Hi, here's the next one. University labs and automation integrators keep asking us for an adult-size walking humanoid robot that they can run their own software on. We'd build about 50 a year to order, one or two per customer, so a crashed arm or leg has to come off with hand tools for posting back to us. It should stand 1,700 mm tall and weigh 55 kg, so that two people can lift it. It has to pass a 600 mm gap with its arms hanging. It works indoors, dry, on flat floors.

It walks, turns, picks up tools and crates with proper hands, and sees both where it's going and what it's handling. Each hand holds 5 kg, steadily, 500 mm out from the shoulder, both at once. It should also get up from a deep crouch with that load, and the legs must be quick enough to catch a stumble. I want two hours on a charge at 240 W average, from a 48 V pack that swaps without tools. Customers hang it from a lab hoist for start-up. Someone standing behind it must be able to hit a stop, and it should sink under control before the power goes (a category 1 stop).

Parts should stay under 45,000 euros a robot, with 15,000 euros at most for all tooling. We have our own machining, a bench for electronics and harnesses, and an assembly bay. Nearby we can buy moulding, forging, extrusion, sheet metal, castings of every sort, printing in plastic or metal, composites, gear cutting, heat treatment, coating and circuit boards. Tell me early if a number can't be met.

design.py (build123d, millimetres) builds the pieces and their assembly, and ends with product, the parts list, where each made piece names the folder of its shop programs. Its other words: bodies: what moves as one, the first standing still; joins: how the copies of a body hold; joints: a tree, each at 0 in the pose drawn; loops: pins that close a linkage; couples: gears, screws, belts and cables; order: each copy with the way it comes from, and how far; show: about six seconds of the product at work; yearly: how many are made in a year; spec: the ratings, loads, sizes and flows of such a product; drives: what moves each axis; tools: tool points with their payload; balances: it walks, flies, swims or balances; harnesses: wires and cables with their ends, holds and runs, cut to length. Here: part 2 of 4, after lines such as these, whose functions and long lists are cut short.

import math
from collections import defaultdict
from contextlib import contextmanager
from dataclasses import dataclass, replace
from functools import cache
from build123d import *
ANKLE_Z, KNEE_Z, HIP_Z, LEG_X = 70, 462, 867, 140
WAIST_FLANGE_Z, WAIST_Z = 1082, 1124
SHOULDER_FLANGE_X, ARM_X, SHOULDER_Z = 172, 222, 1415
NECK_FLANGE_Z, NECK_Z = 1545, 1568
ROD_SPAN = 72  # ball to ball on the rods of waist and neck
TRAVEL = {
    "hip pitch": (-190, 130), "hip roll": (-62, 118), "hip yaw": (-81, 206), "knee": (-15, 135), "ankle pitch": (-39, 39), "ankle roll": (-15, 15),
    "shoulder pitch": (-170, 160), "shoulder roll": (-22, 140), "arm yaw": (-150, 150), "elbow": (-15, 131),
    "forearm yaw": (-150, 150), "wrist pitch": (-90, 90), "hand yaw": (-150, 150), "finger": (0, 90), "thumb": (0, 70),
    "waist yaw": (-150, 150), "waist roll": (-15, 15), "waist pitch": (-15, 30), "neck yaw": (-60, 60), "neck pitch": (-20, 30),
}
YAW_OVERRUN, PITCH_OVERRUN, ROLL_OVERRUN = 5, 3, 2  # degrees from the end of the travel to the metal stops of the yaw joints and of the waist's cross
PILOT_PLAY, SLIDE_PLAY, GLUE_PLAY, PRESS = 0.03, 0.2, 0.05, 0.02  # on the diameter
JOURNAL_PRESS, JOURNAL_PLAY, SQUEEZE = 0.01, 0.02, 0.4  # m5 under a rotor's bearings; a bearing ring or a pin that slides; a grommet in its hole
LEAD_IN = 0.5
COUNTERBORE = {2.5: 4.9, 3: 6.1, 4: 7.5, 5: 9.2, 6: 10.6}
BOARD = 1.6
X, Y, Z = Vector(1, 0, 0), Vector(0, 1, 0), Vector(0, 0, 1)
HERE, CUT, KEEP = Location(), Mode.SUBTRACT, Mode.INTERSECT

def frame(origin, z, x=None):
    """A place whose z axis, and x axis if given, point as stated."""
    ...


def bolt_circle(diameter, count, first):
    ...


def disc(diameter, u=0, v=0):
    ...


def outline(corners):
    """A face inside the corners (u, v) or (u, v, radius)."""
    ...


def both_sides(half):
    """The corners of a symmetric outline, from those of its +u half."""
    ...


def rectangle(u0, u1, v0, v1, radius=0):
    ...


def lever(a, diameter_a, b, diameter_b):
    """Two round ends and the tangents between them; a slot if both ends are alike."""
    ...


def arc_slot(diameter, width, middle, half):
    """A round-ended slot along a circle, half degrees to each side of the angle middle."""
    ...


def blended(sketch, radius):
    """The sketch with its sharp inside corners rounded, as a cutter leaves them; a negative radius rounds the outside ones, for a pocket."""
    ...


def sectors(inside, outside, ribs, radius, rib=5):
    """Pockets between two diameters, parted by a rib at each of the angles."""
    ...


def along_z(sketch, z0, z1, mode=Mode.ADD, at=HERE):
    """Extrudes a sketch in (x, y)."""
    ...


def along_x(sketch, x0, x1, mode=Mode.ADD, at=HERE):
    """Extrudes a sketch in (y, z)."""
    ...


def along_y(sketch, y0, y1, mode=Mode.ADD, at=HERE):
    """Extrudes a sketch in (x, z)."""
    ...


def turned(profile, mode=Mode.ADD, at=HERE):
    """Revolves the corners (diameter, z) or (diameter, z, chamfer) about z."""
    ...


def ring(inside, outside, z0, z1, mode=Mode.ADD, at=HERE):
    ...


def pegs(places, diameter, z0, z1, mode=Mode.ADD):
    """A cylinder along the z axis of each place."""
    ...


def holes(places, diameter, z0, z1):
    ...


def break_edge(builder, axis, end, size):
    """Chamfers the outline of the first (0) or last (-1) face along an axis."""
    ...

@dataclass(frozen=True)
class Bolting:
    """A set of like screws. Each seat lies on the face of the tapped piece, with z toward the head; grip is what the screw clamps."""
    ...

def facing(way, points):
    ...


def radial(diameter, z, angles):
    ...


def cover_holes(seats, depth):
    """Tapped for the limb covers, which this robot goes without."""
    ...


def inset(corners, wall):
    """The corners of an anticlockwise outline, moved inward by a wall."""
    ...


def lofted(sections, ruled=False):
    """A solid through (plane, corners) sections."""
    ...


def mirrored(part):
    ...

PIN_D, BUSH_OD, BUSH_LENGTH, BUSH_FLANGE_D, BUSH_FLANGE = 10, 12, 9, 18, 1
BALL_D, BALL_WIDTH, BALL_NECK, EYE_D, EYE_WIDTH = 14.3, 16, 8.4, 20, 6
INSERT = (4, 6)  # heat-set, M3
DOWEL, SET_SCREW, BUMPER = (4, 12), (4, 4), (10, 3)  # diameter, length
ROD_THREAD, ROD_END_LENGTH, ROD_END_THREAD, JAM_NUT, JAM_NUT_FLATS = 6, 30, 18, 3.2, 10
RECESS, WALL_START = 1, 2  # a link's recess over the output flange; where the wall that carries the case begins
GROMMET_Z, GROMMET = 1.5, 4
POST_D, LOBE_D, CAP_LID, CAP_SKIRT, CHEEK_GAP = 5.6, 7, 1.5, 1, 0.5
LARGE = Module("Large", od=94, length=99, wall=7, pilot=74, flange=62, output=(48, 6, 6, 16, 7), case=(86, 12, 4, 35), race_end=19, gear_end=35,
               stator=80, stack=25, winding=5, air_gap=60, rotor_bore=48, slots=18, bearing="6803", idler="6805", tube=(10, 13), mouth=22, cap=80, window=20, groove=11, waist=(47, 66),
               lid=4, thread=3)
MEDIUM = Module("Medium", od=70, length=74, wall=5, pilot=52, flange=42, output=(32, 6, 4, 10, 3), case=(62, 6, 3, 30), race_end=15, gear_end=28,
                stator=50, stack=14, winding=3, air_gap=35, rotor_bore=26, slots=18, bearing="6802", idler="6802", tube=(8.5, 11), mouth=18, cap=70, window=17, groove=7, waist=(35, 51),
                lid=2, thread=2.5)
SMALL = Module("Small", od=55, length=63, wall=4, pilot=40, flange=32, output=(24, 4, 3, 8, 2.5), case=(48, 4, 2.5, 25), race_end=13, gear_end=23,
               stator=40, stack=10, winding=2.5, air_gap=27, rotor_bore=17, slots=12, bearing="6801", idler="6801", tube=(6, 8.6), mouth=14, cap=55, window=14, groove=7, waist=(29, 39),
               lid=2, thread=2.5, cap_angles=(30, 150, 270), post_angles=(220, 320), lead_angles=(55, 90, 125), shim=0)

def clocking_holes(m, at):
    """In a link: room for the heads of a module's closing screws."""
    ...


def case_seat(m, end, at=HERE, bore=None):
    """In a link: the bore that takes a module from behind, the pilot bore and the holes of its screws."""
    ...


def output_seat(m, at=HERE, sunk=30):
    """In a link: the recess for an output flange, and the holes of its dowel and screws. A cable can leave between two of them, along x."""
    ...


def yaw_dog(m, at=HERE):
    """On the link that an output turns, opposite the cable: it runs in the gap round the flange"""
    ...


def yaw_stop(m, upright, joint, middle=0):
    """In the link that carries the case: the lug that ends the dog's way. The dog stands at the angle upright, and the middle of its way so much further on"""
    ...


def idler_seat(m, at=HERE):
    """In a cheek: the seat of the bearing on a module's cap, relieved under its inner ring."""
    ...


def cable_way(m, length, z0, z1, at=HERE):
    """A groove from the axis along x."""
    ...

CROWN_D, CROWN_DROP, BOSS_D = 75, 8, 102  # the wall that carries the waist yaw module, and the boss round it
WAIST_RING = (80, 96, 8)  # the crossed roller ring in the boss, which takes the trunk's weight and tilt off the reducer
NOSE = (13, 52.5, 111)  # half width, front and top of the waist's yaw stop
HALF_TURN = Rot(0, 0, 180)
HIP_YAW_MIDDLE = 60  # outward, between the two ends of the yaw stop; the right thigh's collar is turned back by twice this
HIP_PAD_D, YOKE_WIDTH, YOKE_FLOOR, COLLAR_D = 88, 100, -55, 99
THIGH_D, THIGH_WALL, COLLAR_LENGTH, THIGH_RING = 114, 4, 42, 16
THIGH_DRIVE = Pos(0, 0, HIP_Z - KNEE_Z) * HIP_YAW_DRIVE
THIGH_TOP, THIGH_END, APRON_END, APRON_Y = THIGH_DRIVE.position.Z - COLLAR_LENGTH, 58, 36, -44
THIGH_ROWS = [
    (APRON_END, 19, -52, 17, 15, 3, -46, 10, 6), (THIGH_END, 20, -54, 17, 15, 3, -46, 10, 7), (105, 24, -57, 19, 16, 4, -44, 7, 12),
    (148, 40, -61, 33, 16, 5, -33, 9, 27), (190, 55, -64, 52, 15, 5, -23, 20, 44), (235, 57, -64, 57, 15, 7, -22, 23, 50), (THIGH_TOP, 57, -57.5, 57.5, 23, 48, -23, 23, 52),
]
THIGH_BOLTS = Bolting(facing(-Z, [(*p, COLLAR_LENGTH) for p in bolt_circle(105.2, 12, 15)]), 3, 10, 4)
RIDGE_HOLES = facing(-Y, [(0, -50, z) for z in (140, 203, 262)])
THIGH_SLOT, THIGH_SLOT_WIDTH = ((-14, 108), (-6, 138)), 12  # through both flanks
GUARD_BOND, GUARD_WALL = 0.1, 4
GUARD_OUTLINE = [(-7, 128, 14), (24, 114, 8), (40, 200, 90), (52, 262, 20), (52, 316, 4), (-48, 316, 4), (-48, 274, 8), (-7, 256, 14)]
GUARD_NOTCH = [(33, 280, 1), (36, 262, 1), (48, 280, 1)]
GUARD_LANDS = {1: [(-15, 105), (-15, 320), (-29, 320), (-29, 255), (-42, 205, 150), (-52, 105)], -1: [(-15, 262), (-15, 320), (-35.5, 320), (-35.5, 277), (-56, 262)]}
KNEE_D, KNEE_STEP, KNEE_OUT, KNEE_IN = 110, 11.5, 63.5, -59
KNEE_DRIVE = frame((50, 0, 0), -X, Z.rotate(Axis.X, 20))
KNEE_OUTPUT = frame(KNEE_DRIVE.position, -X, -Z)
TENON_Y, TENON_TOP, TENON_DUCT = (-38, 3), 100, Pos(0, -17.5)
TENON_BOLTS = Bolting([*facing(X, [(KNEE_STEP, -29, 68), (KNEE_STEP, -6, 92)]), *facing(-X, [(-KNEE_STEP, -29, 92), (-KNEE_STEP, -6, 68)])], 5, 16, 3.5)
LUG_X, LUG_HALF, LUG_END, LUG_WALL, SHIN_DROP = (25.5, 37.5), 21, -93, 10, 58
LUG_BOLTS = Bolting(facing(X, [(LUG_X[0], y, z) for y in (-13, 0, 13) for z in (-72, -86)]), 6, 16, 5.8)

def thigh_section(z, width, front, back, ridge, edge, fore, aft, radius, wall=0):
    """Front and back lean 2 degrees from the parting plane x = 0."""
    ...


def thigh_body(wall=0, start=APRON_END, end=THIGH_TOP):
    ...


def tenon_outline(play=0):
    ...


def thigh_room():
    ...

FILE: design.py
def make_thigh():
    with BuildPart() as thigh:
        add(thigh_body())
        add(thigh_room(), mode=CUT)
        holes([HERE], LARGE.od + SLIDE_PLAY, THIGH_TOP - THIGH_RING - 5, THIGH_TOP)
        along_x(rectangle(APRON_Y, 30, 0, THIGH_END), -30, 30, CUT)
        along_z(tenon_outline(0.03), THIGH_END, TENON_TOP + 3, CUT)
        TENON_BOLTS.clear(sunk=12)
        THIGH_BOLTS.at(THIGH_DRIVE).tap()
        holes(RIDGE_HOLES, 4.2, -2, 20)
        along_x(lever(THIGH_SLOT[0], THIGH_SLOT_WIDTH, THIGH_SLOT[1], THIGH_SLOT_WIDTH), -THIGH_D, THIGH_D, CUT)
    return thigh.part


def make_thigh_collar():
    with BuildPart() as collar:
        turned([(0, WALL_START), (COLLAR_D, WALL_START, 1), (COLLAR_D, COLLAR_LENGTH - 14), (THIGH_D, COLLAR_LENGTH - 4), (THIGH_D, COLLAR_LENGTH), (0, COLLAR_LENGTH)])
        case_seat(LARGE, COLLAR_LENGTH)
        clocking_holes(LARGE, Rot(0, 0, 2 * HIP_YAW_MIDDLE))
        yaw_stop(LARGE, 150, "hip yaw", HIP_YAW_MIDDLE)
        THIGH_BOLTS.clear(sunk=12)
    return collar.part


def make_thigh_guard():
    """Bonded over the thigh's ridge; its top stands up in front of the collar."""
    outside = GUARD_BOND + GUARD_WALL
    with BuildPart() as guard:
        add(thigh_body(-outside))
        along_z(outline(thigh_section(*THIGH_ROWS[-1], -outside)[1]), THIGH_TOP, THIGH_TOP + COLLAR_LENGTH)
        along_y(outline(GUARD_OUTLINE), -80, -15, KEEP)
        add(along_y(outline(GUARD_NOTCH), -80, -15, Mode.PRIVATE) - thigh_body(-outside / 2), mode=CUT)
        for s, land in GUARD_LANDS.items():
            along_x(outline(land), *sorted((0, s * THIGH_D)), CUT)
        add(thigh_body(-GUARD_BOND), mode=CUT)
        holes([HERE], THIGH_D + 2, THIGH_TOP - 1, THIGH_TOP + COLLAR_LENGTH)
    return guard.part


@cache
def make_left_knee_barrel():
    step = KNEE_DRIVE.position.X - KNEE_STEP
    with BuildPart() as barrel:
        turned([(0, WALL_START), (100, WALL_START, 1), (100, step), (KNEE_D, step), (KNEE_D, LARGE.length - 9), (KNEE_D - 2, LARGE.length - 9), (KNEE_D - 2, LARGE.length, 0.3), (0, LARGE.length)], at=KNEE_DRIVE)
        along_x(blended(disc(KNEE_D) + rectangle(APRON_Y + 0.5, TENON_Y[1], 0, TENON_TOP), 8.5), -KNEE_STEP, KNEE_STEP)
        along_z(rectangle(-20, 20, -60, 30) - tenon_outline(), THIGH_END, TENON_TOP, CUT)
        case_seat(LARGE, LARGE.length, KNEE_DRIVE)
        holes([KNEE_DRIVE], KNEE_D - 9, step + 4, LARGE.length)
        along_z(lever((40, 0), 13, (46.5, 0), 13), step + 6, LARGE.length, CUT, KNEE_DRIVE)  # cable channel beside the module
        holes([TENON_DUCT], SMALL.mouth, 38, TENON_TOP)
        TENON_BOLTS.tap(2 * KNEE_STEP)
        cover_holes([frame((-22, 0, 0), X, -Y) * seat for seat in radial(KNEE_D, 0, (-33, 33))], 6)
    return barrel.part


def make_right_knee_barrel():
    return mirrored(make_left_knee_barrel())


def lug_outline(top, play=0):
    return outline(both_sides([(LUG_HALF + play, LUG_END - play, 6.5), (LUG_HALF + play, top)]))


def make_knee_cup():
    """Carries the shin on the knee's output, and closes over the outer half of the barrel."""
    floor = KNEE_DRIVE.position.X - RECESS
    with BuildPart() as cup:
        along_x(blended(disc(KNEE_D) + rectangle(-LUG_HALF, LUG_HALF, -63, 0, 3), 6.5), LUG_X[0], KNEE_OUT)
        break_edge(cup, Axis.X, -1, 2)
        along_x(disc(KNEE_D), KNEE_STEP + 1, LUG_X[0])
        along_x(lug_outline(0), *LUG_X)
        along_x(disc(KNEE_D - 6), KNEE_STEP, floor, CUT)
        along_x(Sketch([Rot(0, 0, a) * rectangle(KNEE_D / 2 - 1.2, KNEE_D, -14, 14) for a in (222, 318)]), KNEE_STEP, KNEE_OUT, CUT)  # a flat fore and aft
        along_x(sectors(68, KNEE_D - 6, [270], 8.5, rib=LUG_HALF * 2), floor, KNEE_OUT - 4, CUT)
        output_seat(LARGE, KNEE_OUTPUT)
        cable_way(LARGE, 55, -8, 40, KNEE_OUTPUT)
        LUG_BOLTS.clear(sunk=7)
    return cup.part


def make_knee_strap():
    """Carries the shin on the idle bearing, and closes the inner end of the barrel."""
    inner, top = KNEE_DRIVE.position.X - LARGE.length - CHEEK_GAP, KNEE_D / 2
    with BuildPart() as strap:
        along_x(blended(disc(KNEE_D - 4) + lug_outline(0), 8.5), KNEE_IN, -LUG_X[0])
        along_y(outline([(KNEE_IN, top), (KNEE_IN, -58), (KNEE_IN + 8, -66), (-LUG_X[1], -66), (-LUG_X[1], LUG_END), (-LUG_X[0], LUG_END), (-LUG_X[0], -57), (inner, -57), (inner, top)]), -top, top, KEEP)
        idler_seat(LARGE, KNEE_DRIVE)
        along_x(sectors(54, KNEE_D - 10, [270], 8.5, rib=LUG_HALF * 2), KNEE_IN + 2, inner, CUT)
        LUG_BOLTS.at(HALF_TURN).clear(sunk=7)
    return strap.part


# ---------------------------------------------------------------- shin and foot, about the ankle's cross

SHIN = KNEE_Z - ANKLE_Z
SHIN_TOP, SHIN_FRONT, SHIN_FLANGE, SHIN_PLATE = SHIN - SHIN_DROP, -31, 17, 2
ANKLE_DRIVE_Z = (264, 172)
ANKLE_DRIVES = [frame((0, SHIN_FRONT + CHEEK_GAP + MEDIUM.length, z), -Y, -X) for z in ANKLE_DRIVE_Z]
BARREL_D, BARREL_BORE = 78, 73  # round a medium module
SHIN_OUTLINE = [(14, 108, 20), (22, 126, 20), (49, 150, 30), (49, 284, 24), (LUG_X[1], 300, 9)]
FORK_OUTLINE = [(31, -14), (31, 36, 10), (14, 50, 10)]
FORK_GAP, FORK_ROOF, KNUCKLE_D, CROSS_LUGS = 22, 30, 28, (19, 29)
CROSS, SET_SCREW_X = 9, (-17, 17)  # half the thickness of a cross, and where set screws hold its pitch pin
CHANNEL_X, CHANNEL, CHANNEL_DEPTH, KNEE_POCKET = 42, 9, 13, 9  # the cable channel behind the front plate, and its mouth under the knee
SHIN_PLATE_BOLTS = Bolting(facing(-Y, [(s * x, SHIN_FRONT, z) for x, z in ((31, 322), (29, 218), (28, 139), (8, 112), (8, 43)) for s in (-1, 1)]), 3, 8, SHIN_PLATE, "Button")
ANKLE_CRANK, CRANK, CRANK_BOSS, HEEL_LEVER, BAR_D, ROD_D = 40, 7, 2, 46, 12, 10
SOLE, FOOT_PLATE, SHOE_WALL = 8, 4.5, 2.5
# height above the floor, toe, half width at the ball, half width at the heel, heel
SHOE_ROWS = [(SOLE, -165, 54, 38, 75), (19, -161, 52, 37, 74), (29, -146, 48, 35, 73), (37, -123, 43, 33, 71), (42, -98, 38, 31, 69), (46, -72, 33, 29, 66)]


def bush_seats(half_gap, way):
    return [frame(way * half_gap * s, -way * s) for s in (1, -1)]


def make_shin():
    knee, back = Pos(0, 0, SHIN), ANKLE_DRIVES[0].position.Y - WALL_START
    upper, lower = ANKLE_DRIVE_Z
    with BuildPart() as shin:
        along_y(outline(both_sides([*FORK_OUTLINE, *SHIN_OUTLINE, (LUG_X[1], SHIN_TOP)])), SHIN_FRONT, SHIN_FRONT + SHIN_FLANGE)
        barrels = blended(disc(BARREL_D, 0, lower) + rectangle(-6, 6, lower, upper) + disc(BARREL_D, 0, upper), 8.5)
        along_y(blended(outline(both_sides([*FORK_OUTLINE, (14, lower)])) + barrels, 12), SHIN_FRONT + SHIN_FLANGE, KNUCKLE_D / 2)
        along_y(rectangle(-LUG_X[1], LUG_X[1], upper, SHIN_TOP), SHIN_FRONT, LUG_HALF + LUG_WALL)
        along_y(barrels, 0, back)
        along_y(rectangle(-9, 9, 48, 122, 8.5), SHIN_FRONT + 6, back, CUT)  # the stem is a channel
        along_y(rectangle(-FORK_GAP, FORK_GAP, -40, FORK_ROOF, 9), SHIN_FRONT, back, CUT)
        along_x(rectangle(-40, 20, -20, 18) - outline([(SHIN_FRONT, 18), (-9, -KNUCKLE_D / 2, 14), (KNUCKLE_D / 2, -KNUCKLE_D / 2, 14), (KNUCKLE_D / 2, 18)]), -40, 40, CUT)
        holes(bush_seats(FORK_GAP, X), BUSH_OD, -10, 0)
        for drive in ANKLE_DRIVES:
            case_seat(MEDIUM, MEDIUM.length + CHEEK_GAP, drive, BARREL_BORE - 1)
        channel = lambda grow: lever((0, lower), 2 * CHANNEL_X + grow, (0, upper), 2 * CHANNEL_X + grow)
        ways = (channel(CHANNEL) - channel(-CHANNEL)) & rectangle(-60, 60, lower, SHIN_TOP)
        ways += [rectangle(-CHANNEL_X - CHANNEL / 2, CHANNEL_X + CHANNEL / 2, z - 12, z + 12, 4.5) for z in ANKLE_DRIVE_Z] + [rectangle(-24, 24, upper + 38, SHIN_TOP + 9, 4.5)]
        along_y(ways, SHIN_FRONT, SHIN_FRONT + CHANNEL_DEPTH, CUT)
        along_z(rectangle(-24, 24, SHIN_FRONT - 9, 8, 6.5), SHIN_TOP - KNEE_POCKET, SHIN_TOP, CUT)
        for side in (HERE, HALF_TURN):
            along_x(lug_outline(0, 0.03), LUG_X[0], KNEE_OUT, CUT, knee * side)
            LUG_BOLTS.at(knee * side).tap()
        SHIN_PLATE_BOLTS.tap()
    return shin.part


def make_shin_plate():
    """Covers the cable channel; a lobe of each window lies over the cable's way into the cap."""
    with BuildPart() as plate:
        along_y(outline(both_sides([(19, 37, 2), (19, 45, 3), (14, 50, 8), *SHIN_OUTLINE, (LUG_X[1], SHIN_TOP + 10, 2)])), SHIN_FRONT - SHIN_PLATE, SHIN_FRONT)
        for z in ANKLE_DRIVE_Z:
            along_y(blended(disc(BARREL_D, 0, z) - outline([(-50, z - 38), (-20, z - 17, 10), (-20, z + 17, 10), (-50, z + 38)]), -2), SHIN_FRONT - SHIN_PLATE, SHIN_FRONT, CUT)
        SHIN_PLATE_BOLTS.clear()
    return plate.part


def set_screw_seats(places):
    return facing(-Y, [(x, -PIN_D / 2 - SET_SCREW[1], 0) for x in places])


def pin_seat(half, places):
    """Along x: the bore that a pitch pin slides into by hand, and the holes of the set screws that hold it."""
    holes([frame((0, 0, 0), X)], PIN_D + JOURNAL_PLAY, -half, half)
    holes(set_screw_seats(places), SET_SCREW[0], -SET_SCREW[1] - 1, 5)


def cross_half(half_gap):
    return half_gap - BUSH_FLANGE - 0.1


def make_cross(half_gap, stops=None):
    """stops: screws on two horns, whose heads end the pitch."""
    wide, long = cross_half(half_gap), cross_half(CROSS_LUGS[0])
    with BuildPart() as cross:
        along_z(outline(both_sides([(10, -long), (10, -CROSS, 4.5), (wide, -CROSS), (wide, CROSS), (10, CROSS, 4.5), (10, long)])), -CROSS, CROSS)
        if stops:
            along_z(Sketch([rectangle(s * (wide - stops.length), s * wide, -CROSS, CROSS) for s in (1, -1)]), CROSS, stops.seats[0].position.Z + stops.d)
            stops.tap()
        holes([frame((0, 0, 0), Y)], PIN_D - PRESS, -long, long)
        pin_seat(wide, SET_SCREW_X)
    return cross.part


def make_crank(m, radius, boss_to):
    """On an output flange; the rod end's ball is screwed against the boss, which ends at z = boss_to."""
    with BuildPart() as crank:
        along_z(lever((0, 0), m.flange + 4, (radius, 0), 16), -CRANK, RECESS)
        pegs([Pos(radius, 0)], 12, 0, boss_to)
        output_seat(m)
        holes([Pos(radius, 0)], ROD_THREAD, -20, 20)
    return crank.part


def make_rod(span):
    """Runs from one jam nut to the other, between balls that are span apart."""
    length, depth = span - 2 * ROD_END_THREAD, 16
    with BuildPart() as rod:
        turned([(0, 0), (ROD_D, 0, LEAD_IN), (ROD_D, length, LEAD_IN), (0, length)])
        holes([frame((0, 0, 0), Z), frame((0, 0, length), -Z)], ROD_THREAD, 0, depth)
    return rod.part


def make_rod_bar(ball_x):
    """Pressed through foot or waist yoke; a rod end's ball is screwed to each end."""
    end = ball_x - BALL_WIDTH / 2
    with BuildPart() as bar:
        turned([(0, -end), (BAR_D + 2 * PRESS, -end, 1), (BAR_D + 2 * PRESS, end, 1), (0, end)])
        holes([frame((0, 0, -end), Z), frame((0, 0, end), -Z)], ROD_THREAD, 0, 13)
    return bar.part


def shoe_section(height, toe, ball, heel_width, heel, wall=0):
    corners = both_sides([(0.6 * ball, toe, 0.62 * ball), (ball, 0.52 * toe, 1.5 * ball), (heel_width, heel - 22, 0.9 * heel_width), (0.5 * heel_width, heel, 0.7 * heel_width)])
    return Plane.XY.offset(height - ANKLE_Z), inset(corners, wall)


def cross_lug_outline(foot):
    return outline(both_sides([(14, foot), (14, 13, 13.5)]))


def cross_lugs(foot):
    """The two lugs that carry a cross's roll pins, rising from z = foot."""
    for side in (HERE, HALF_TURN):
        along_y(cross_lug_outline(foot), *CROSS_LUGS, at=side)
    holes(bush_seats(CROSS_LUGS[0], Y), BUSH_OD, -10, 0)


def make_foot_frame():
    bottom = SOLE - ANKLE_Z
    top = bottom + FOOT_PLATE
    with BuildPart() as foot:
        along_z(outline(shoe_section(*SHOE_ROWS[0], wall=6)[1]), bottom, top)
        along_x(outline([(-120, top), (HEEL_LEVER + 10, top), (HEEL_LEVER + 10, -30), (-45, -30), (-120, top + 5)]), -14, 14)
        along_z(Sketch([rectangle(-10, 10, -110, -38, 6.5), rectangle(-10, 10, -16, 16, 6.5)]), top, 0, CUT)
        along_x(outline([(HEEL_LEVER - 10, -30), (HEEL_LEVER + 10, -30), (HEEL_LEVER + 10, 10, 9.9), (HEEL_LEVER - 10, 10, 9.9)]), -14, 14)
        along_y(rectangle(-20, 20, -2, 20) - cross_lug_outline(-30), 0, HEEL_LEVER + 10, CUT)
        gap = HEEL_LEVER - 10 - CROSS_LUGS[1]
        along_x(rectangle(CROSS_LUGS[1], HEEL_LEVER, -30, -20) - disc(gap, CROSS_LUGS[1] + gap / 2, -20), -14, 14)
        cross_lugs(-30)
        holes([frame((0, HEEL_LEVER, 0), X)], BAR_D, -14, 14)
        holes([frame((0, HEEL_LEVER, 0), Y)], BUSH_OD, -11, 11)  # reamer and pin pass here
    return foot.part


def make_sole():
    with BuildPart() as sole:
        along_z(outline(shoe_section(*SHOE_ROWS[0])[1]), -ANKLE_Z, SOLE - ANKLE_Z)
    return sole.part


def make_shoe():
    with BuildPart() as shoe:
        add(lofted([shoe_section(*row) for row in SHOE_ROWS]))
        add(lofted([shoe_section(row[0] - SHOE_WALL, *row[1:], SHOE_WALL) for row in SHOE_ROWS]), mode=CUT)
        along_z(rectangle(-15, 15, -CROSS_LUGS[1] - 1, HEEL_LEVER + 11, 2), -35, 0, CUT)
    return shoe.part


# ---------------------------------------------------------------- waist and chest, about the waist's cross

WAIST_OUTPUT = frame((0, 0, WAIST_FLANGE_Z - WAIST_Z), -Z, Y)
WAIST_CRANK, WAIST_CRANK_DROOP, WAIST_ROD_X, WAIST_GAP = 56, 24, 63, 33
WAIST_LEVER = (-Y).rotate(Axis.X, WAIST_CRANK_DROOP)
PITCH_STOP_RADIUS = 23
PITCH_STOPS = Bolting([frame(X * s * cross_half(WAIST_GAP) + Z.rotate(Axis.X, sum(TRAVEL["waist pitch"]) / 2) * PITCH_STOP_RADIUS, X * s) for s in (1, -1)], 6, 10, 0)
ROLL_STOP_X, ROLL_STOP_LEDGE = (21, 26.5, 29), -25  # inside, tip and foot of the posts that end the roll; the barrels' knuckles swing in over the ledge
YOKE_GROMMET, YOKE_GROMMET_D = frame((0, CROSS_LUGS[1], -24), Y), 16  # where the legs' cable passes the rear lug
WAIST_DRIVE = frame((82, 0, ROD_SPAN), -X, Z)
SHELF = (114, 122)
SIDE_X, FRAME_Y, DECK, BULKHEAD_Y = (73, 81), 52, (342, 348), (-18, -12)
SIDE_MIDDLE, SHOULDER_RISE = sum(SIDE_X) / 2, SHOULDER_Z - WAIST_Z
SHOULDER_PITCH_DRIVE = frame((SHOULDER_FLANGE_X, 0, SHOULDER_RISE), -X, -Z)
NECK_YAW_DRIVE = frame((0, 0, NECK_FLANGE_Z - WAIST_Z), -Z, -Y)
SHOULDER_CUP, NECK_TUBE, NECK_D = SHOULDER_FLANGE_X - SIDE_X[1], NECK_YAW_DRIVE.position.Z - DECK[1], 61
WAIST_BARREL_BOLTS = Bolting(facing(Z, [(x, y, SHELF[0]) for x in (41, 64) for y in (-25, 25)]), 5, 12, 2.5)
WAIST_DOWELS = [Pos(52.5, y, SHELF[0] - DOWEL[1] / 2) for y in (-25, 25)]  # they line up the two bushes of the pitch axis
SHELF_BOLTS = Bolting(facing(-Z, [(SIDE_MIDDLE, y, SHELF[1]) for y in (-45, -27, 27, 45)]), 4, 12, 3.8)
DECK_BOLTS = Bolting(facing(Z, [(SIDE_MIDDLE, y, DECK[0]) for y in (-45, 0, 45)]), 4, 12, DECK[1] - DECK[0])
DECK_GROMMET = Pos(-54, -40, DECK[1] - GROMMET_Z - GROMMET)
HOIST_POST = (16, 36, 8)  # diameter, height and thread: each takes an eye bolt DIN 580 M8, by which the robot hangs for start-up and service
HOIST_BOLTS = Bolting(facing(-Z, [(x, 0, DECK[1]) for x in (-63, 63)]), 6, 16, DECK[1] - DECK[0])
BULKHEAD_BOLTS = Bolting([frame((s * SIDE_X[0], sum(BULKHEAD_Y) / 2, z), X * s) for s in (1, -1) for z in (132, 185, 236)], 3, 10, 4.8)
SHOULDER_CUP_BOLTS = Bolting(facing(-Z, [(*p, SHOULDER_CUP) for p in bolt_circle(89, 6, 30)]), 4, 12, 5)
NECK_TUBE_BOLTS = Bolting(facing(-Z, [(*p, NECK_TUBE) for p in bolt_circle(70, 4, 45)]), 3, 10, 4)
BATTERY = (144, 102, 140)
BATTERY_PLACE = Pos(0, BULKHEAD_Y[1] + 0.5, SHELF[1])  # with overtravel for its latches
LATCH_Y, LATCH_Z, BARB = 40, (145, 172), 2.6  # rear edge of the side windows that the pack's latches catch in, and height of the latches
LATCH_ARM = 4  # thickness; it lets go at 8 N
RAIL_X, RAIL_Z, RAIL = 69, 245, 6  # face, middle and width of the rails that guide the pack and hold it down
BUMPER_SEATS = facing(-Y, [(x, BULKHEAD_Y[1] - 2, 150) for x in (-50, 50)])  # they press the pack back on its latches
RESISTOR = (76, 44, 8)
RESISTOR_PLACE = frame((SIDE_X[1], 0, 210.5), X, Y)
RESISTOR_BOLTS = Bolting([Pos(x, 0) for x in (-33, 33)], 3, 8, 2)
DOCK_PLACE = frame((0, BULKHEAD_Y[0], 140), -Y, X)
DOCK_BOLTS = Bolting([DOCK_PLACE * Pos(x, 0) for x in (-19, 19)], 3, 8, 3)
POWER_BOARD = (132, 90)
POWER_PLACE = frame((0, BULKHEAD_Y[0] - 4, 208), -Y, X)
POWER_SOCKETS = {"battery": (-24, -36), "trunk": (19, -35), "waist": (44, -35), "left": (48, 28), "right": (-48, 28), "neck": (26, 34),
                 "computer": (-24, 34), "usb": (10, 22), "stop": (-11, 34), "gauge": (10, 34), "left brake": (56, 10), "right brake": (-56, 15)}  # J1 to J12
POWER_HOLES = [(x, y) for x in (-61, 0, 61) for y in (-40, 40)]
POWER_BOLTS = Bolting([POWER_PLACE * Pos(*p) for p in POWER_HOLES], 2.5, 6, BOARD)
COMPUTER = (110, 66, 46)
COMPUTER_PLACE = frame((0, BULKHEAD_Y[1], 303), Y, X)
COMPUTER_BOLTS = Bolting(facing(-Z, [(x, y, 0) for x in (-49, 49) for y in (-27, 27)]), 3, 10, BULKHEAD_Y[1] - BULKHEAD_Y[0])
# plug, place and opening of the sockets that face the bulkhead's window
COMPUTER_PORTS = {"supply": ("JST VH 2", -32, -9, 8.2, 8.8), "link": ("JST GH 3", -12, -9, 5.3, 4.5), "head camera": ("USB-C", -26, 10, 8.4, 2.6), "chest camera": ("USB-C", 0, 10, 8.4, 2.6)}
PORT_DEPTH = 7
CAMERA = (90, 25, 25)
CAMERA_PORT = frame((-CAMERA[0] / 2, 0, 8), -X, Z)  # USB-C
CAMERA_BOLTS = Bolting(facing(-Z, [(x, 0, 0) for x in (-22.5, 22.5)]), 3, 6, 3)
CHEST_CAMERA = frame((0, -FRAME_Y - CAMERA_BOLTS.grip, 281), -Y, X)
CAMERA_BAR_BOLTS = Bolting(facing(-Y, [(s * SIDE_MIDDLE, -FRAME_Y, 258) for s in (-1, 1)]), 3, 8, CAMERA_BOLTS.grip)

COVER_WALL, SEAM, RIB_HEIGHT = 2.5, 0.4, 3.5
# Half outlines (x, z, radius) of the chest from the breast plate back
CHEST_ROWS = [
    (-100, [(30, 150, 8), (38, 185, 60), (50, 215, 60), (56, 240, 30), (56, 286, 8), (36, 292, 20)]),
    (-95, [(52, 108, 10), (72, 172, 60), (96, 216, 60), (108, 246, 30), (108, 312, 10), (58, 324, 30)]),
    (-85, [(64, 88, 12), (104, 168, 60), (130, 208, 50), (139, 236, 30), (139, 331, 10), (72, 346, 40)]),
    (-76, [(68, 80, 12), (122, 167, 60), (147, 204, 40), (153, 228, 30), (153, 340, 10), (77, 357, 40)]),
    (-70, [(76, 64, 14), (131, 166, 60), (156, 202, 40), (162, 224, 30), (162, 346, 12), (79, 368, 40)]),
    (-52, [(85, 52, 16), (141, 165, 60), (164, 200, 40), (169, 221, 30), (169, 353, 14), (80, 381, 40)]),
    (0, [(85, 52, 16), (141, 165, 60), (164, 200, 40), (169, 221, 30), (169, 356, 14), (80, 385, 40)]),
    (56, [(85, 52, 16), (141, 165, 60), (164, 200, 40), (169, 221, 30), (169, 353, 14), (80, 381, 40)]),
    (78, [(76, 74, 14), (122, 166, 60), (142, 202, 40), (148, 224, 30), (148, 344, 12), (76, 368, 40)]),
    (90, [(72, 104, 12), (96, 168, 60), (112, 204, 40), (116, 228, 30), (116, 332, 10), (70, 348, 40)]),
]
BIB = [(60, 309, 22), (77, 346, 30), (86, 427)]
VENTS = [
    [(132, 257), (151, 246), (151, 270)], [(122, 228), (149, 241), (123, 256)], [(98, 194), (117, 222), (118, 249), (108, 232)],
    [(121, 182), (150, 197), (152, 215), (135, 204)], [(124, 163), (134, 168), (147, 191), (122, 178)], [(97, 120), (123, 156), (115, 170)],
]
RIBS = [
    [(76, 124), (107, 192, 90), (126, 219, 40), (152, 232), (152, 237), (123, 223, 44), (103, 195, 94), (73, 126)],
    [(70, 86), (112, 178, 90), (131, 207, 40), (153, 219), (153, 224), (128, 211, 44), (108, 181, 94), (66, 88)],
]
SCOOP, CAMERA_SLOT = [(41, 203, 10), (60, 266, 12), (51, 288, 8)], (44, 275, 287)
RIM, RIM_HEIGHT = 11, 2  # the raised border round the breast plate
COVER_SEATS = [(s * SIDE_MIDDLE, -FRAME_Y, z) for s in (-1, 1) for z in (197, 280)]
COVER_BOLTS = Bolting(facing(-Y, COVER_SEATS), 3, 10, 4)
COLLAR_BOLTS = Bolting(facing(Z, [(s * 58, 36, DECK[1]) for s in (-1, 1)]), 3, 10, 4)
COLLAR_TOP, COLLAR_CONE = 420, (80, 94)
COLLAR_NOTCH = (-34, 45)  # for the head camera's cable
LAMPS, LAMP_PITCH, GAUGE_PLACE = 5, 10.5, frame((0, -84, 328), -Y, X)
STOP_PLACE, STOP_PANEL, STOP_TABS, STOP_PITCH = frame((0, 77, 305), Y, X), 3, -19.5, 3.6  # the button's head stands 7 past the back's skin, more than its stroke
STOP_WELL = 56
STOP_BRIDGE_BOLTS = Bolting(facing(Y, [(s * SIDE_MIDDLE, FRAME_Y, STOP_PLACE.position.Z) for s in (-1, 1)]), 4, 12, 5)


def make_waist_yoke():
    base, bar = WAIST_OUTPUT.position.Z - RECESS, WAIST_LEVER * WAIST_CRANK
    seat, end, brim = WAIST_RING[0] - GLUE_PLAY, CROWN_DROP + WAIST_RING[2], RECESS - 4
    tilt = math.radians(TRAVEL["waist roll"][1] + ROLL_OVERRUN)
    under_cross = lambda x: (x, -CROSS / math.cos(tilt) - x * math.tan(tilt))
    inside, tip, foot = ROLL_STOP_X
    roll_stop = outline([(inside, base), (foot, base), (foot, ROLL_STOP_LEDGE), (tip, ROLL_STOP_LEDGE), under_cross(tip), under_cross(inside)])
    with BuildPart() as yoke:
        along_z(blended(disc(64) + rectangle(-14, 14, -36, 0), 6.5), base, base + 9)
        turned([(0, RECESS), (CROWN_D + 1, RECESS), (CROWN_D + 1, end), (seat, end, LEAD_IN), (seat, CROWN_DROP), (82, CROWN_DROP), (82, brim), (0, brim)], at=WAIST_OUTPUT)
        along_z(blended(disc(82) + rectangle(0, NOSE[1], -8, 8) + rectangle(-43, 0, -14, 14), 4.5), brim, RECESS, at=WAIST_OUTPUT)  # the dog that meets the pelvis's nose
        along_x(outline([(-43, base), (-20, base), (-20, bar.Z + 10), (bar.Y, bar.Z + 10), (bar.Y - 4.7, bar.Z - 8.8), (-43, base + 4.5, 4.5)]), -14, 14)
        along_x(disc(20, bar.Y, bar.Z), -33, 33)
        for side in (HERE, HALF_TURN):
            along_y(roll_stop, -8, 8, at=side)
        cross_lugs(base)
        output_seat(MEDIUM, WAIST_OUTPUT)
        holes([WAIST_OUTPUT], MEDIUM.mouth, -12, 0)
        holes([YOKE_GROMMET], YOKE_GROMMET_D, CROSS_LUGS[0] - CROSS_LUGS[1], 2)
        holes([frame(bar, X)], BAR_D, -33, 33)
    return yoke.part


def make_yoke_grommet():
    bore, outside, end = YOKE_GROMMET_D - 3, YOKE_GROMMET_D + SQUEEZE, CROSS_LUGS[0] - CROSS_LUGS[1]
    with BuildPart() as grommet:
        turned([(bore, 1.5, 1), (outside + 2.6, 1.5), (outside + 2.6, 0), (outside, 0), (outside, end, LEAD_IN), (bore, end)])
    return grommet.part


def make_waist_barrel():
    end, (back, forward) = WAIST_DRIVE.position.X - WALL_START, TRAVEL["waist pitch"]
    with BuildPart() as barrel:
        body = disc(BARREL_D, 0, ROD_SPAN) + rectangle(-31, 31, ROD_SPAN, SHELF[0])
        along_x(blended(body, 8.5), WAIST_GAP, end)
        along_x(lever((0, 0), KNUCKLE_D, (0, ROD_SPAN), BARREL_D), WAIST_GAP, WAIST_GAP + 9)
        case_seat(MEDIUM, WAIST_DRIVE.position.X - WAIST_GAP, WAIST_DRIVE, BARREL_BORE - 1)
        holes(bush_seats(WAIST_GAP, X)[:1], BUSH_OD, -10, 0)
        WAIST_BARREL_BOLTS.tap()
        holes(WAIST_DOWELS, DOWEL[0] - PRESS, -1, DOWEL[1])
        along_x(arc_slot(2 * PITCH_STOP_RADIUS, COUNTERBORE[PITCH_STOPS.d], 90, (forward - back) / 2 + PITCH_OVERRUN - 0.5), WAIST_GAP, WAIST_GAP + 9, CUT)
    return barrel.part


def make_chest_shelf():
    with BuildPart() as shelf:
        along_z(rectangle(-SIDE_X[1] - 1, SIDE_X[1] + 1, -FRAME_Y - 8, FRAME_Y + 18, 6), *SHELF)
        along_x(outline([(FRAME_Y + 15, SHELF[1] + 1), (FRAME_Y + 19, SHELF[1] - 3), (FRAME_Y + 19, SHELF[1] + 1)]), -90, 90, CUT)  # leads the battery in
        along_z(rectangle(-28, 28, -50, 52, 9), *SHELF, CUT)
        for side in (HERE, HALF_TURN):
            along_z(Sketch([rectangle(35, 69, *span, 6.5) for span in ((-53, -35), (-16, 16), (35, 53))]), *SHELF, CUT, side)
            WAIST_BARREL_BOLTS.at(side).clear(sunk=6)
            SHELF_BOLTS.at(side).clear(sunk=5)
            holes([side * dowel for dowel in WAIST_DOWELS], DOWEL[0] + JOURNAL_PLAY, 0, 20)
    return shelf.part


def make_chest_side():
    """Alike fore and aft, so that one piece serves both sides."""
    with BuildPart() as side:
        along_x(rectangle(-FRAME_Y, FRAME_Y, SHELF[1], DECK[0]), *SIDE_X)
        along_x(lever((4 - FRAME_Y, RAIL_Z), RAIL, (FRAME_Y - 4, RAIL_Z), RAIL), RAIL_X, SIDE_X[0])
        break_edge(side, Axis.X, 0, 1)
        for window in (disc(MEDIUM.od + 4, 0, SHOULDER_RISE), rectangle(-LATCH_Y, LATCH_Y, LATCH_Z[0] - 5, LATCH_Z[1] + 5, 4.5)):
            along_x(window, *SIDE_X, CUT)
        SHOULDER_CUP_BOLTS.at(SHOULDER_PITCH_DRIVE).tap(8)
        SHELF_BOLTS.tap()
        DECK_BOLTS.tap()
        RESISTOR_BOLTS.at(RESISTOR_PLACE).tap(8)
        for turn in (HERE, HALF_TURN):
            BULKHEAD_BOLTS.at(turn).clear(sunk=4)
            COVER_BOLTS.at(turn).tap()
            CAMERA_BAR_BOLTS.at(turn).tap()
            STOP_BRIDGE_BOLTS.at(turn).tap()
    return side.part


def make_chest_deck():
    with BuildPart() as deck:
        along_z(rectangle(-SIDE_X[1], SIDE_X[1], -FRAME_Y, FRAME_Y, 3) - disc(SMALL.od + 3), *DECK)
        NECK_TUBE_BOLTS.at(NECK_YAW_DRIVE).tap()
        COLLAR_BOLTS.tap()
        HOIST_BOLTS.clear()
        holes([DECK_GROMMET], SMALL.mouth, -1, GROMMET_Z + GROMMET)
        for side in (HERE, HALF_TURN):
            DECK_BOLTS.at(side).clear()
    return deck.part


def make_hoist_post():
    d, high, thread = HOIST_POST
    with BuildPart() as post:
        turned([(0, 0), (d, 0, 0.3), (d, high, LEAD_IN), (0, high)])
        holes([HERE], HOIST_BOLTS.d, 0, 13.5)
        holes([HERE], thread, high - 17, high)
    return post.part


def make_stop_bridge():
    """Carries the stop button on the frame"""
    feet = FRAME_Y - STOP_PLACE.position.Y
    with BuildPart() as bridge:
        along_z(outline(both_sides([(16, -17, 10), (40, -8, 20), (SIDE_X[1] + 2, -8, 3), (SIDE_X[1] + 2, 8, 3), (40, 8, 20), (16, 17, 10)])), feet, 0)
        along_z(rectangle(2 - SIDE_X[0], SIDE_X[0] - 2, -20, 20), feet, -7, CUT)
        turned([(0, 0), (16.2, 0), (16.2, -STOP_PANEL), (26, -STOP_PANEL), (26, feet), (0, feet)], CUT)
        STOP_BRIDGE_BOLTS.at(STOP_PLACE.inverse()).clear(sunk=-feet)
    return bridge.part


def make_chest_bulkhead():
    with BuildPart() as bulkhead:
        along_y(rectangle(-SIDE_X[0], SIDE_X[0], SHELF[1] + 1, DECK[0] - 4), *BULKHEAD_Y)
        pegs(POWER_BOLTS.seats, POST_D, -4, 0)
        along_z(rectangle(-42, 42, -20, 20, 9), -10, 0, CUT, COMPUTER_PLACE)
        along_z(rectangle(-13, 13, -7, 7, 4.5), -10, 0, CUT, DOCK_PLACE)
        for s in (-1, 1):
            along_z(rectangle(s * 8, s * 54, -32, 32, 9), -12, 0, CUT, POWER_PLACE)
            along_z(rectangle(s * 58, s * 90, -34, 50, 6.5), -10, 0, CUT, COMPUTER_PLACE)
            along_y(lever((s * RAIL_X, RAIL_Z), RAIL + 0.1, (s * SIDE_X[1], RAIL_Z), RAIL + 0.1), *BULKHEAD_Y, CUT)  # the rail sets the dock's height
        BULKHEAD_BOLTS.tap()
        POWER_BOLTS.tap(10)
        DOCK_BOLTS.tap()
        holes(BUMPER_SEATS, BUMPER[0] + 0.5, -BUMPER[1], 0)
        COMPUTER_BOLTS.at(COMPUTER_PLACE).clear()
    return bulkhead.part


def make_camera_bar():
    z = CHEST_CAMERA.position.Z
    with BuildPart() as bar:
        along_y(outline(both_sides([(SIDE_X[1] + 2, z - 30, 3), (SIDE_X[1] + 2, z - 16, 3), (50, z - 16, 6), (32, z + 8, 4)])), CHEST_CAMERA.position.Y, -FRAME_Y)
        CAMERA_BAR_BOLTS.clear()
        CAMERA_BOLTS.at(CHEST_CAMERA).clear()
    return bar.part


def flanged_cup(m, outside, length, flange, bolts, stop=None):
    with BuildPart() as cup:
        turned([(0, WALL_START), (outside, WALL_START, 1), (outside, length - bolts.grip), (flange, length - bolts.grip, LEAD_IN), (flange, length), (0, length)])
        case_seat(m, length, bore=outside - 4)
        if stop:
            yaw_stop(m, 0, stop)
        bolts.clear()
    return cup.part


def make_shoulder_cup():
    return flanged_cup(MEDIUM, BARREL_D - 2, SHOULDER_CUP, 99, SHOULDER_CUP_BOLTS)


def make_neck_tube():
    return flanged_cup(SMALL, NECK_D, NECK_TUBE, 78, NECK_TUBE_BOLTS, "neck yaw")


def make_power_board():
    with BuildPart() as board:
        along_z(rectangle(-POWER_BOARD[0] / 2, POWER_BOARD[0] / 2, -POWER_BOARD[1] / 2, POWER_BOARD[1] / 2, 3), 0, BOARD)
        holes([Pos(*p) for p in POWER_HOLES], 2.7, 0, BOARD)
    return board.part


@cache
def chest_body(wall=0):
    """A crowned breast plate inside a bevelled rim."""
    sections = [(Plane.XZ.offset(-y + wall * ((y > 0) - (y < 0))), inset(both_sides(half), wall if k > 3 else wall / 2)) for k, (y, half) in enumerate(CHEST_ROWS)]
    return lofted(sections[:4]).fuse(lofted(sections[3:], ruled=True))


def collar_region(grow):
    return extrude(Plane.XZ.offset(120) * outline(inset(both_sides(BIB), -grow)), 170 + grow, dir=Y, mode=Mode.PRIVATE)


def cover_openings():
    along_x(disc(BARREL_D + 2, 0, SHOULDER_RISE), -200, 200, CUT)
    along_x(outline([(-66, 30), (56, 30), (56, 100, 20), (20, 126, 20), (-40, 126, 20), (-66, 96, 20)]), -200, 200, CUT)  # the waist's cranks and rods work here


def cover_bosses(bolts, start=0):
    return [Solid.make_cylinder(5.5, 60, Plane(seat).offset(start)) for seat in bolts.seats]


def make_chest_cover():
    front = CHEST_ROWS[0][0]
    ramp = lambda wall: extrude(Plane.YZ.offset(-70) * outline([(front - 9, 190), (front - 1 + wall, 190), (front + 15 + wall, 274), (front + 15 + wall, 300), (front - 9, 300)]), 140, dir=X, mode=Mode.PRIVATE)
    scoop = lambda wall: ramp(wall) & extrude(Plane.XZ * outline(inset(both_sides(SCOOP), -wall)), 120, dir=-Y, mode=Mode.PRIVATE)
    with BuildPart() as cover:
        add(chest_body())
        raised = Pos(0, -RIB_HEIGHT, 0) * chest_body()
        for s in (1, -1):
            for rib in RIBS:
                add(raised & along_y(outline([(s * c[0], *c[1:]) for c in rib]), -110, -60, Mode.PRIVATE))
        border = both_sides(CHEST_ROWS[4][1])
        add((Pos(0, -RIM_HEIGHT, 0) * chest_body()) & along_y(outline(inset(border, 1)) - outline(inset(border, 1 + RIM)), -110, -60, Mode.PRIVATE))
        add(scoop(0), mode=CUT)
        add(chest_body(COVER_WALL).cut(scoop(COVER_WALL), *cover_bosses(COVER_BOLTS)), mode=CUT)
        along_y(rectangle(-200, 200, 0, 450), -SEAM / 2, 120, CUT)
        add(collar_region(SEAM), mode=CUT)
        cover_openings()
        along_y(Sketch([outline([(s * x, z, 0.8) for x, z in vent]) for vent in VENTS for s in (1, -1)]), -110, -55, CUT)
        along_y(rectangle(-CAMERA_SLOT[0], *CAMERA_SLOT, 5), -110, -60, CUT)
        COVER_BOLTS.clear(sunk=60)
    return cover.part


def make_back_cover():
    bolts = COVER_BOLTS.at(HALF_TURN)
    with BuildPart() as cover:
        add(chest_body())
        well = Solid.make_cylinder(STOP_WELL / 2 + COVER_WALL, 30, Plane(STOP_PLACE).offset(0.6))
        add(chest_body(COVER_WALL).cut(well, *cover_bosses(bolts)), mode=CUT)
        along_y(rectangle(-200, 200, 0, 450), -120, SEAM / 2, CUT)
        add(collar_region(SEAM), mode=CUT)
        cover_openings()
        along_y(rectangle(-BATTERY[0] / 2 - 0.6, BATTERY[0] / 2 + 0.6, SHELF[1] - 0.3, SHELF[1] + BATTERY[2] + 0.6, 4) + rectangle(-90, 90, LATCH_Z[0] - 2, LATCH_Z[1] + 2, 9), FRAME_Y - 1, 120, CUT)
        along_y(Sketch([lever((s * 37, z), 5, (s * 65, z), 5) for s in (-1, 1) for z in range(282, 332, 10)]), 60, 120, CUT)
        turned([(0, 0), (32, 0), (32, 2.6), (STOP_WELL, 2.6), (STOP_WELL, 30), (0, 30)], CUT, STOP_PLACE)
        bolts.clear(sunk=60)
    return cover.part


def lamp_places():
    return [Pos((k - (LAMPS - 1) / 2) * LAMP_PITCH, 0) for k in range(LAMPS)]

def make_collar():
    top, foot = COLLAR_CONE
    with BuildPart() as collar:
        add(chest_body())
        revolve(Plane.XZ * outline([(0, 374), (foot / 2 + 13, 374), (foot / 2 - 1, 387, 30), (top / 2, COLLAR_TOP, 3), (0, COLLAR_TOP)]), Axis.Z)
        seat = Solid.make_box(60, 12, 20, Plane(GAUGE_PLACE * Pos(-30, -6)))
        add(chest_body(COVER_WALL).cut(seat, *cover_bosses(COLLAR_BOLTS)), mode=CUT)
        add(collar_region(0), mode=KEEP)
        turned([(0, 370), (foot - 5, 370), (foot - 5, 388), (top - 5, COLLAR_TOP - 2), (NECK_D + 1, COLLAR_TOP - 2), (NECK_D + 1, COLLAR_TOP), (0, COLLAR_TOP)], CUT)
        holes([GAUGE_PLACE * lamp for lamp in lamp_places()], 4.4, 0, 20)
        along_z(lever(COLLAR_NOTCH, 8, Vector(COLLAR_NOTCH) + Y * 20, 8), 370, 400, CUT)
        COLLAR_BOLTS.clear(sunk=60)
        holes(HOIST_BOLTS.seats, HOIST_POST[0] + 5, -60, 0)
    return collar.part


def make_charge_gauge():
    with BuildPart() as gauge:
        along_z(rectangle(-28, 28, -6, 6, 1), -4, 0)
        pegs(lamp_places(), 4, 0, 10.5)
    return gauge.part


def make_battery():
    wide, deep, high = BATTERY
    catch, (z0, z1) = LATCH_Y - BATTERY_PLACE.position.Y, (z - SHELF[1] for z in LATCH_Z)
    floor, low, top = RAIL_X - 0.2, RAIL_Z - RAIL / 2 - SHELF[1] - 0.2, RAIL_Z + RAIL / 2 - SHELF[1] + 0.5
    with BuildPart() as pack:
        along_y(rectangle(-wide / 2, wide / 2, 0, high, 4), 0, deep)
        along_y(rectangle(-40, 40, high - 45, high - 20, 8), deep - 16, deep, CUT)  # grip
        along_z(rectangle(-12.8, 12.8, -6.8, 6.8, 4), -18, 0, CUT, BATTERY_PLACE.inverse() * DOCK_PLACE)
        for s in (1, -1):  # in each flank a groove for the rail, with a flared mouth, and a latch arm
            groove = lambda y, flare: (Plane.XZ.offset(-y), [(s * x, z) for x, z in ((floor - flare, low - flare), (wide, low - flare), (wide, top + flare), (floor - flare, top + flare))])
            add(lofted([groove(0, 2.5), groove(12, 0), groove(66, 0)], ruled=True), mode=CUT)
            along_x(rectangle(10, deep, z0 - 1, z1 + 1), *sorted((s * (wide / 2 - 11), s * wide / 2)), CUT)
            arm = [(-LATCH_ARM, 10), (0, 10), (0, catch - 11), (BARB, catch - 1), (BARB, catch), (0, catch), (0, deep), (-LATCH_ARM, deep)]
            along_z(outline([(s * (wide / 2 + x), y) for x, y in arm]), z0, z1)
    return pack.part


def make_battery_dock():
    with BuildPart() as dock:
        along_z(rectangle(-24, 24, -9, 9, 3), 0, DOCK_BOLTS.grip)
        along_z(rectangle(-12, 12, -6, 6, 4), -17, 6)
        break_edge(dock, Axis.Z, 0, 1.5)
        DOCK_BOLTS.at(DOCK_PLACE.inverse()).clear()
    return dock.part


def make_braking_resistor():
    long, wide, high = RESISTOR
    with BuildPart() as resistor:
        along_z(rectangle(-long / 2, long / 2, -wide / 2, wide / 2, 2), 0, RESISTOR_BOLTS.grip)
        along_z(rectangle(10 - long / 2, long / 2 - 10, -wide / 2, wide / 2), 0, high)
        RESISTOR_BOLTS.clear()
    return resistor.part


def computer_port(name):
    return frame((*COMPUTER_PORTS[name][1:3], 0), -Z, X)


def port_opening(wide, high, at):
    along_z(rectangle(-wide / 2, wide / 2, -high / 2, high / 2), -PORT_DEPTH, 0, CUT, at)


def make_computer():
    wide, high, deep = COMPUTER
    with BuildPart() as computer:
        along_z(rectangle(-wide / 2, wide / 2, -high / 2, high / 2, 3), 0, deep)
        along_z(Sketch([rectangle(x - 1.5, x + 1.5, -high, high) for x in range(-48, 49, 6)]), deep - 16, deep, CUT)  # heat sink
        ring(18, 46, deep - 12, deep, CUT)  # its fan
        COMPUTER_BOLTS.tap()
        for name, port in COMPUTER_PORTS.items():
            port_opening(*port[3:], computer_port(name))
    return computer.part


def make_depth_camera():
    wide, high, deep = CAMERA
    with BuildPart() as camera:
        along_z(lever(((high - wide) / 2, 0), high, ((wide - high) / 2, 0), high), 0, deep)
        along_z(camera_window(), deep - 1.5, deep, CUT)
        pegs(lens_places(), 7, deep - 1.5, deep - 0.4)
        CAMERA_BOLTS.tap()
        port_opening(*COMPUTER_PORTS["head camera"][3:], CAMERA_PORT)
    return camera.part


def camera_window():
    wide, high, _ = CAMERA
    return lever(((high - wide) / 2, 0), high - 5, ((wide - high) / 2, 0), high - 5)


def lens_places():
    return [Pos(x, 0) for x in (-33, -11, 18, 33)]


def make_camera_window():
    with BuildPart() as window:
        along_z(camera_window(), CAMERA[2] - 1.5, CAMERA[2] - 0.5)
        holes(lens_places(), 7, 0, CAMERA[2])
    return window.part


def make_stop_button():
    with BuildPart() as button:
        turned([(0, -15), (16, -15), (16, 0), (22, 0), (22, 4), (14, 4), (14, 9), (30, 9), (30, 20, 4), (0, 20)])
        along_z(Sketch([rectangle(x - 0.3, x + 0.3, -1.4, 1.4) for k in range(4) for x in [(k - 1.5) * STOP_PITCH]]), STOP_TABS, -15)
    return button.part


def make_stop_button_nut():
    with BuildPart() as nut:
        ring(16, 20, -STOP_PANEL - 4, -STOP_PANEL)
    return nut.part


# ---------------------------------------------------------------- neck and head, about the nodding axis

NECK_OUTPUT = frame((0, 0, NECK_FLANGE_Z - NECK_Z), -Z, Y)
NECK_PITCH_DRIVE = frame((-6, 0, ROD_SPAN), -X, Y)
NECK_CRANK, NECK_KNUCKLE, NECK_GAP, NECK_CHEEKS = 28, 26, 14, (-33, 25)
HEAD_CAMERA = frame((0, -54, 66), -Y, X)
HEAD_PAD, HEAD_PAD_TOP, HEAD_EAR, HEAD_BOLT_X = 31, 104, 122, (-28, -13)  # the bracket's faces for the two shells, both screwed from behind
HEAD_FRONT_BOLTS = Bolting(facing(Y, [(x, -HEAD_PAD, HEAD_EAR - 5) for x in HEAD_BOLT_X]), 3, 10, 4.5)
HEAD_BACK_BOLTS = Bolting(facing(Y, [(x, HEAD_PAD, HEAD_PAD_TOP - 6) for x in HEAD_BOLT_X]), 3, 10, 4)
NECK_OPENING = (-40, 32, -20, 52, 6)  # for neck, rod and cables
# y, then the half width, and the heights of chin and crown
HEAD_ROWS = [(-78, 80, 33, 114), (-70, 89, 25, 125), (-52, 94, 22, 131), (-30, 95, 22, 132), (0, 95, 22, 132), (35, 91, 24, 130), (62, 80, 32, 122), (74, 62, 44, 110)]
HEAD_SPLIT, HEAD_SEAM_Z, HEAD_PANEL, HEAD_WALL = HEAD_PAD - SEAM, 62, 2.2, 2.2
VISOR = [(58, 39, 16), (70, 62, 20), (70, 108, 20), (64, 140)]
CROWN = [(56, 98, 14), (66, 112, 10), (61, 140)]


def make_neck_post():
    base, wide = NECK_OUTPUT.position.Z - RECESS, NECK_GAP - BUSH_FLANGE - 0.1
    ball = NECK_PITCH_DRIVE.position.X + CRANK + CRANK_BOSS
    with BuildPart() as post:
        along_z(disc(40) - rectangle(-20, 20, NECK_KNUCKLE / 2, 20), base, base + 6)
        along_x(disc(NECK_KNUCKLE) + rectangle(-NECK_KNUCKLE / 2, NECK_KNUCKLE / 2, base + 6, 0), -wide, wide)
        along_x(lever((0, 0), NECK_KNUCKLE, (NECK_CRANK, 0), 14), ball - 10, ball - CRANK_BOSS)
        along_x(disc(12, NECK_CRANK, 0), ball - CRANK_BOSS, ball)
        output_seat(SMALL, NECK_OUTPUT, sunk=40)
        cable_way(SMALL, 24, -13, RECESS, NECK_OUTPUT)
        yaw_dog(SMALL, NECK_OUTPUT)
        pin_seat(wide, [0])
        holes([frame((0, NECK_CRANK, 0), X)], ROD_THREAD, -wide, ball)
    return post.part


def make_head_bracket():
    end, low, ear = NECK_PITCH_DRIVE.position.X - WALL_START, ROD_SPAN - HEAD_PAD, HEAD_FRONT_BOLTS.grip - HEAD_PAD
    with BuildPart() as bracket:
        leg = disc(NECK_KNUCKLE) + rectangle(-NECK_KNUCKLE / 2, NECK_KNUCKLE / 2, 0, 38)
        along_x(leg, *NECK_CHEEKS)
        pad = outline([(-HEAD_PAD, low, 30), (HEAD_PAD, low, 30), (HEAD_PAD, HEAD_PAD_TOP, 2), (ear, HEAD_PAD_TOP, 8.5), (ear, HEAD_EAR, 1), (-HEAD_PAD, HEAD_EAR, 1)])
        along_x(blended(leg + rectangle(-NECK_KNUCKLE / 2, NECK_KNUCKLE / 2, 30, ROD_SPAN) + pad, 8.5), NECK_CHEEKS[0], end)
        along_y(rectangle(-NECK_GAP, NECK_GAP, -30, 24, 4.5), -20, 20, CUT)
        case_seat(SMALL, NECK_PITCH_DRIVE.position.X - NECK_CHEEKS[0], NECK_PITCH_DRIVE)
        holes(bush_seats(NECK_GAP, X), BUSH_OD, -20, 0)
        HEAD_FRONT_BOLTS.clear()
        HEAD_BACK_BOLTS.tap()
    return bracket.part


@cache
def head_body(wall=0):
    sections = []
    for k, (y, half, chin, crown) in enumerate(HEAD_ROWS):
        corners = both_sides([(0.76 * half, chin, 22), (half, chin + 0.36 * (crown - chin), 30), (half, chin + 0.76 * (crown - chin), 16), (0.76 * half, crown, 16)])
        shift = wall * {0: 1, 1: 0.5, len(HEAD_ROWS) - 2: -0.5, len(HEAD_ROWS) - 1: -1}.get(k, 0)
        sections.append((Plane.XZ.offset(-y - shift), inset(corners, wall - abs(shift) / 2)))
    return lofted(sections)


def make_visor():
    """The black shell: it carries the camera and the silver panels, and slides over the bracket from the front."""
    wide, high, _ = CAMERA
    slot = lambda grow: lever(((high - wide) / 2, 0), high + grow, ((wide - high) / 2, 0), high + grow)
    with BuildPart() as visor:
        add(head_body(HEAD_PANEL))
        cradle = along_z(slot(6), -CAMERA_BOLTS.grip, 30, Mode.PRIVATE, HEAD_CAMERA)
        add(head_body(HEAD_PANEL + HEAD_WALL).cut(cradle, *cover_bosses(HEAD_FRONT_BOLTS, -60)), mode=CUT)
        along_y(rectangle(-100, 100, 0, 140), HEAD_SPLIT, 100, CUT)
        along_z(slot(0.6), 0, 30, CUT, HEAD_CAMERA)
        along_z(rectangle(-60, -36, -8, 8), -4, 16, CUT, HEAD_CAMERA)  # the camera's plug
        CAMERA_BOLTS.at(HEAD_CAMERA).clear()
        along_z(rectangle(*NECK_OPENING), 0, 40, CUT)
        holes(HEAD_FRONT_BOLTS.seats, INSERT[0], -INSERT[1] - 2, 0)
    return visor.part


def make_head_back():
    with BuildPart() as back:
        add(head_body(HEAD_PANEL))
        add(head_body(HEAD_PANEL + HEAD_WALL).cut(*cover_bosses(HEAD_BACK_BOLTS)), mode=CUT)
        HEAD_BACK_BOLTS.clear(sunk=60)
        along_y(rectangle(-100, 100, 0, 140), -100, HEAD_PAD, CUT)
        along_z(rectangle(*NECK_OPENING), 0, 40, CUT)
    return back.part


def head_skin():
    add(head_body())
    add(head_body(HEAD_PANEL - 0.05), mode=CUT)


def make_head_crown():
    with BuildPart() as crown:
        head_skin()
        along_y(outline(both_sides(CROWN)), -100, HEAD_SPLIT, KEEP)
    return crown.part


@cache
def make_left_head_side():
    with BuildPart() as side:
        head_skin()
        along_x(outline([(-100, HEAD_SEAM_Z + 1), (-50, HEAD_SEAM_Z + 1), (HEAD_SPLIT, HEAD_SEAM_Z + 13), (HEAD_SPLIT, 140), (-100, 140)]), 0, 100, KEEP)
        along_y(outline(both_sides(VISOR)), -100, 100, CUT)
    return side.part


def make_right_head_side():
    return mirrored(make_left_head_side())


def make_chin():
    with BuildPart() as chin:
        head_skin()
        along_x(outline([(-100, 0), (-50, 0), (-40, HEAD_SEAM_Z - 1.5), (-100, HEAD_SEAM_Z - 1.5)]), -100, 100, KEEP)
        along_y(outline(both_sides(VISOR)), -100, 100, CUT)
    return chin.part
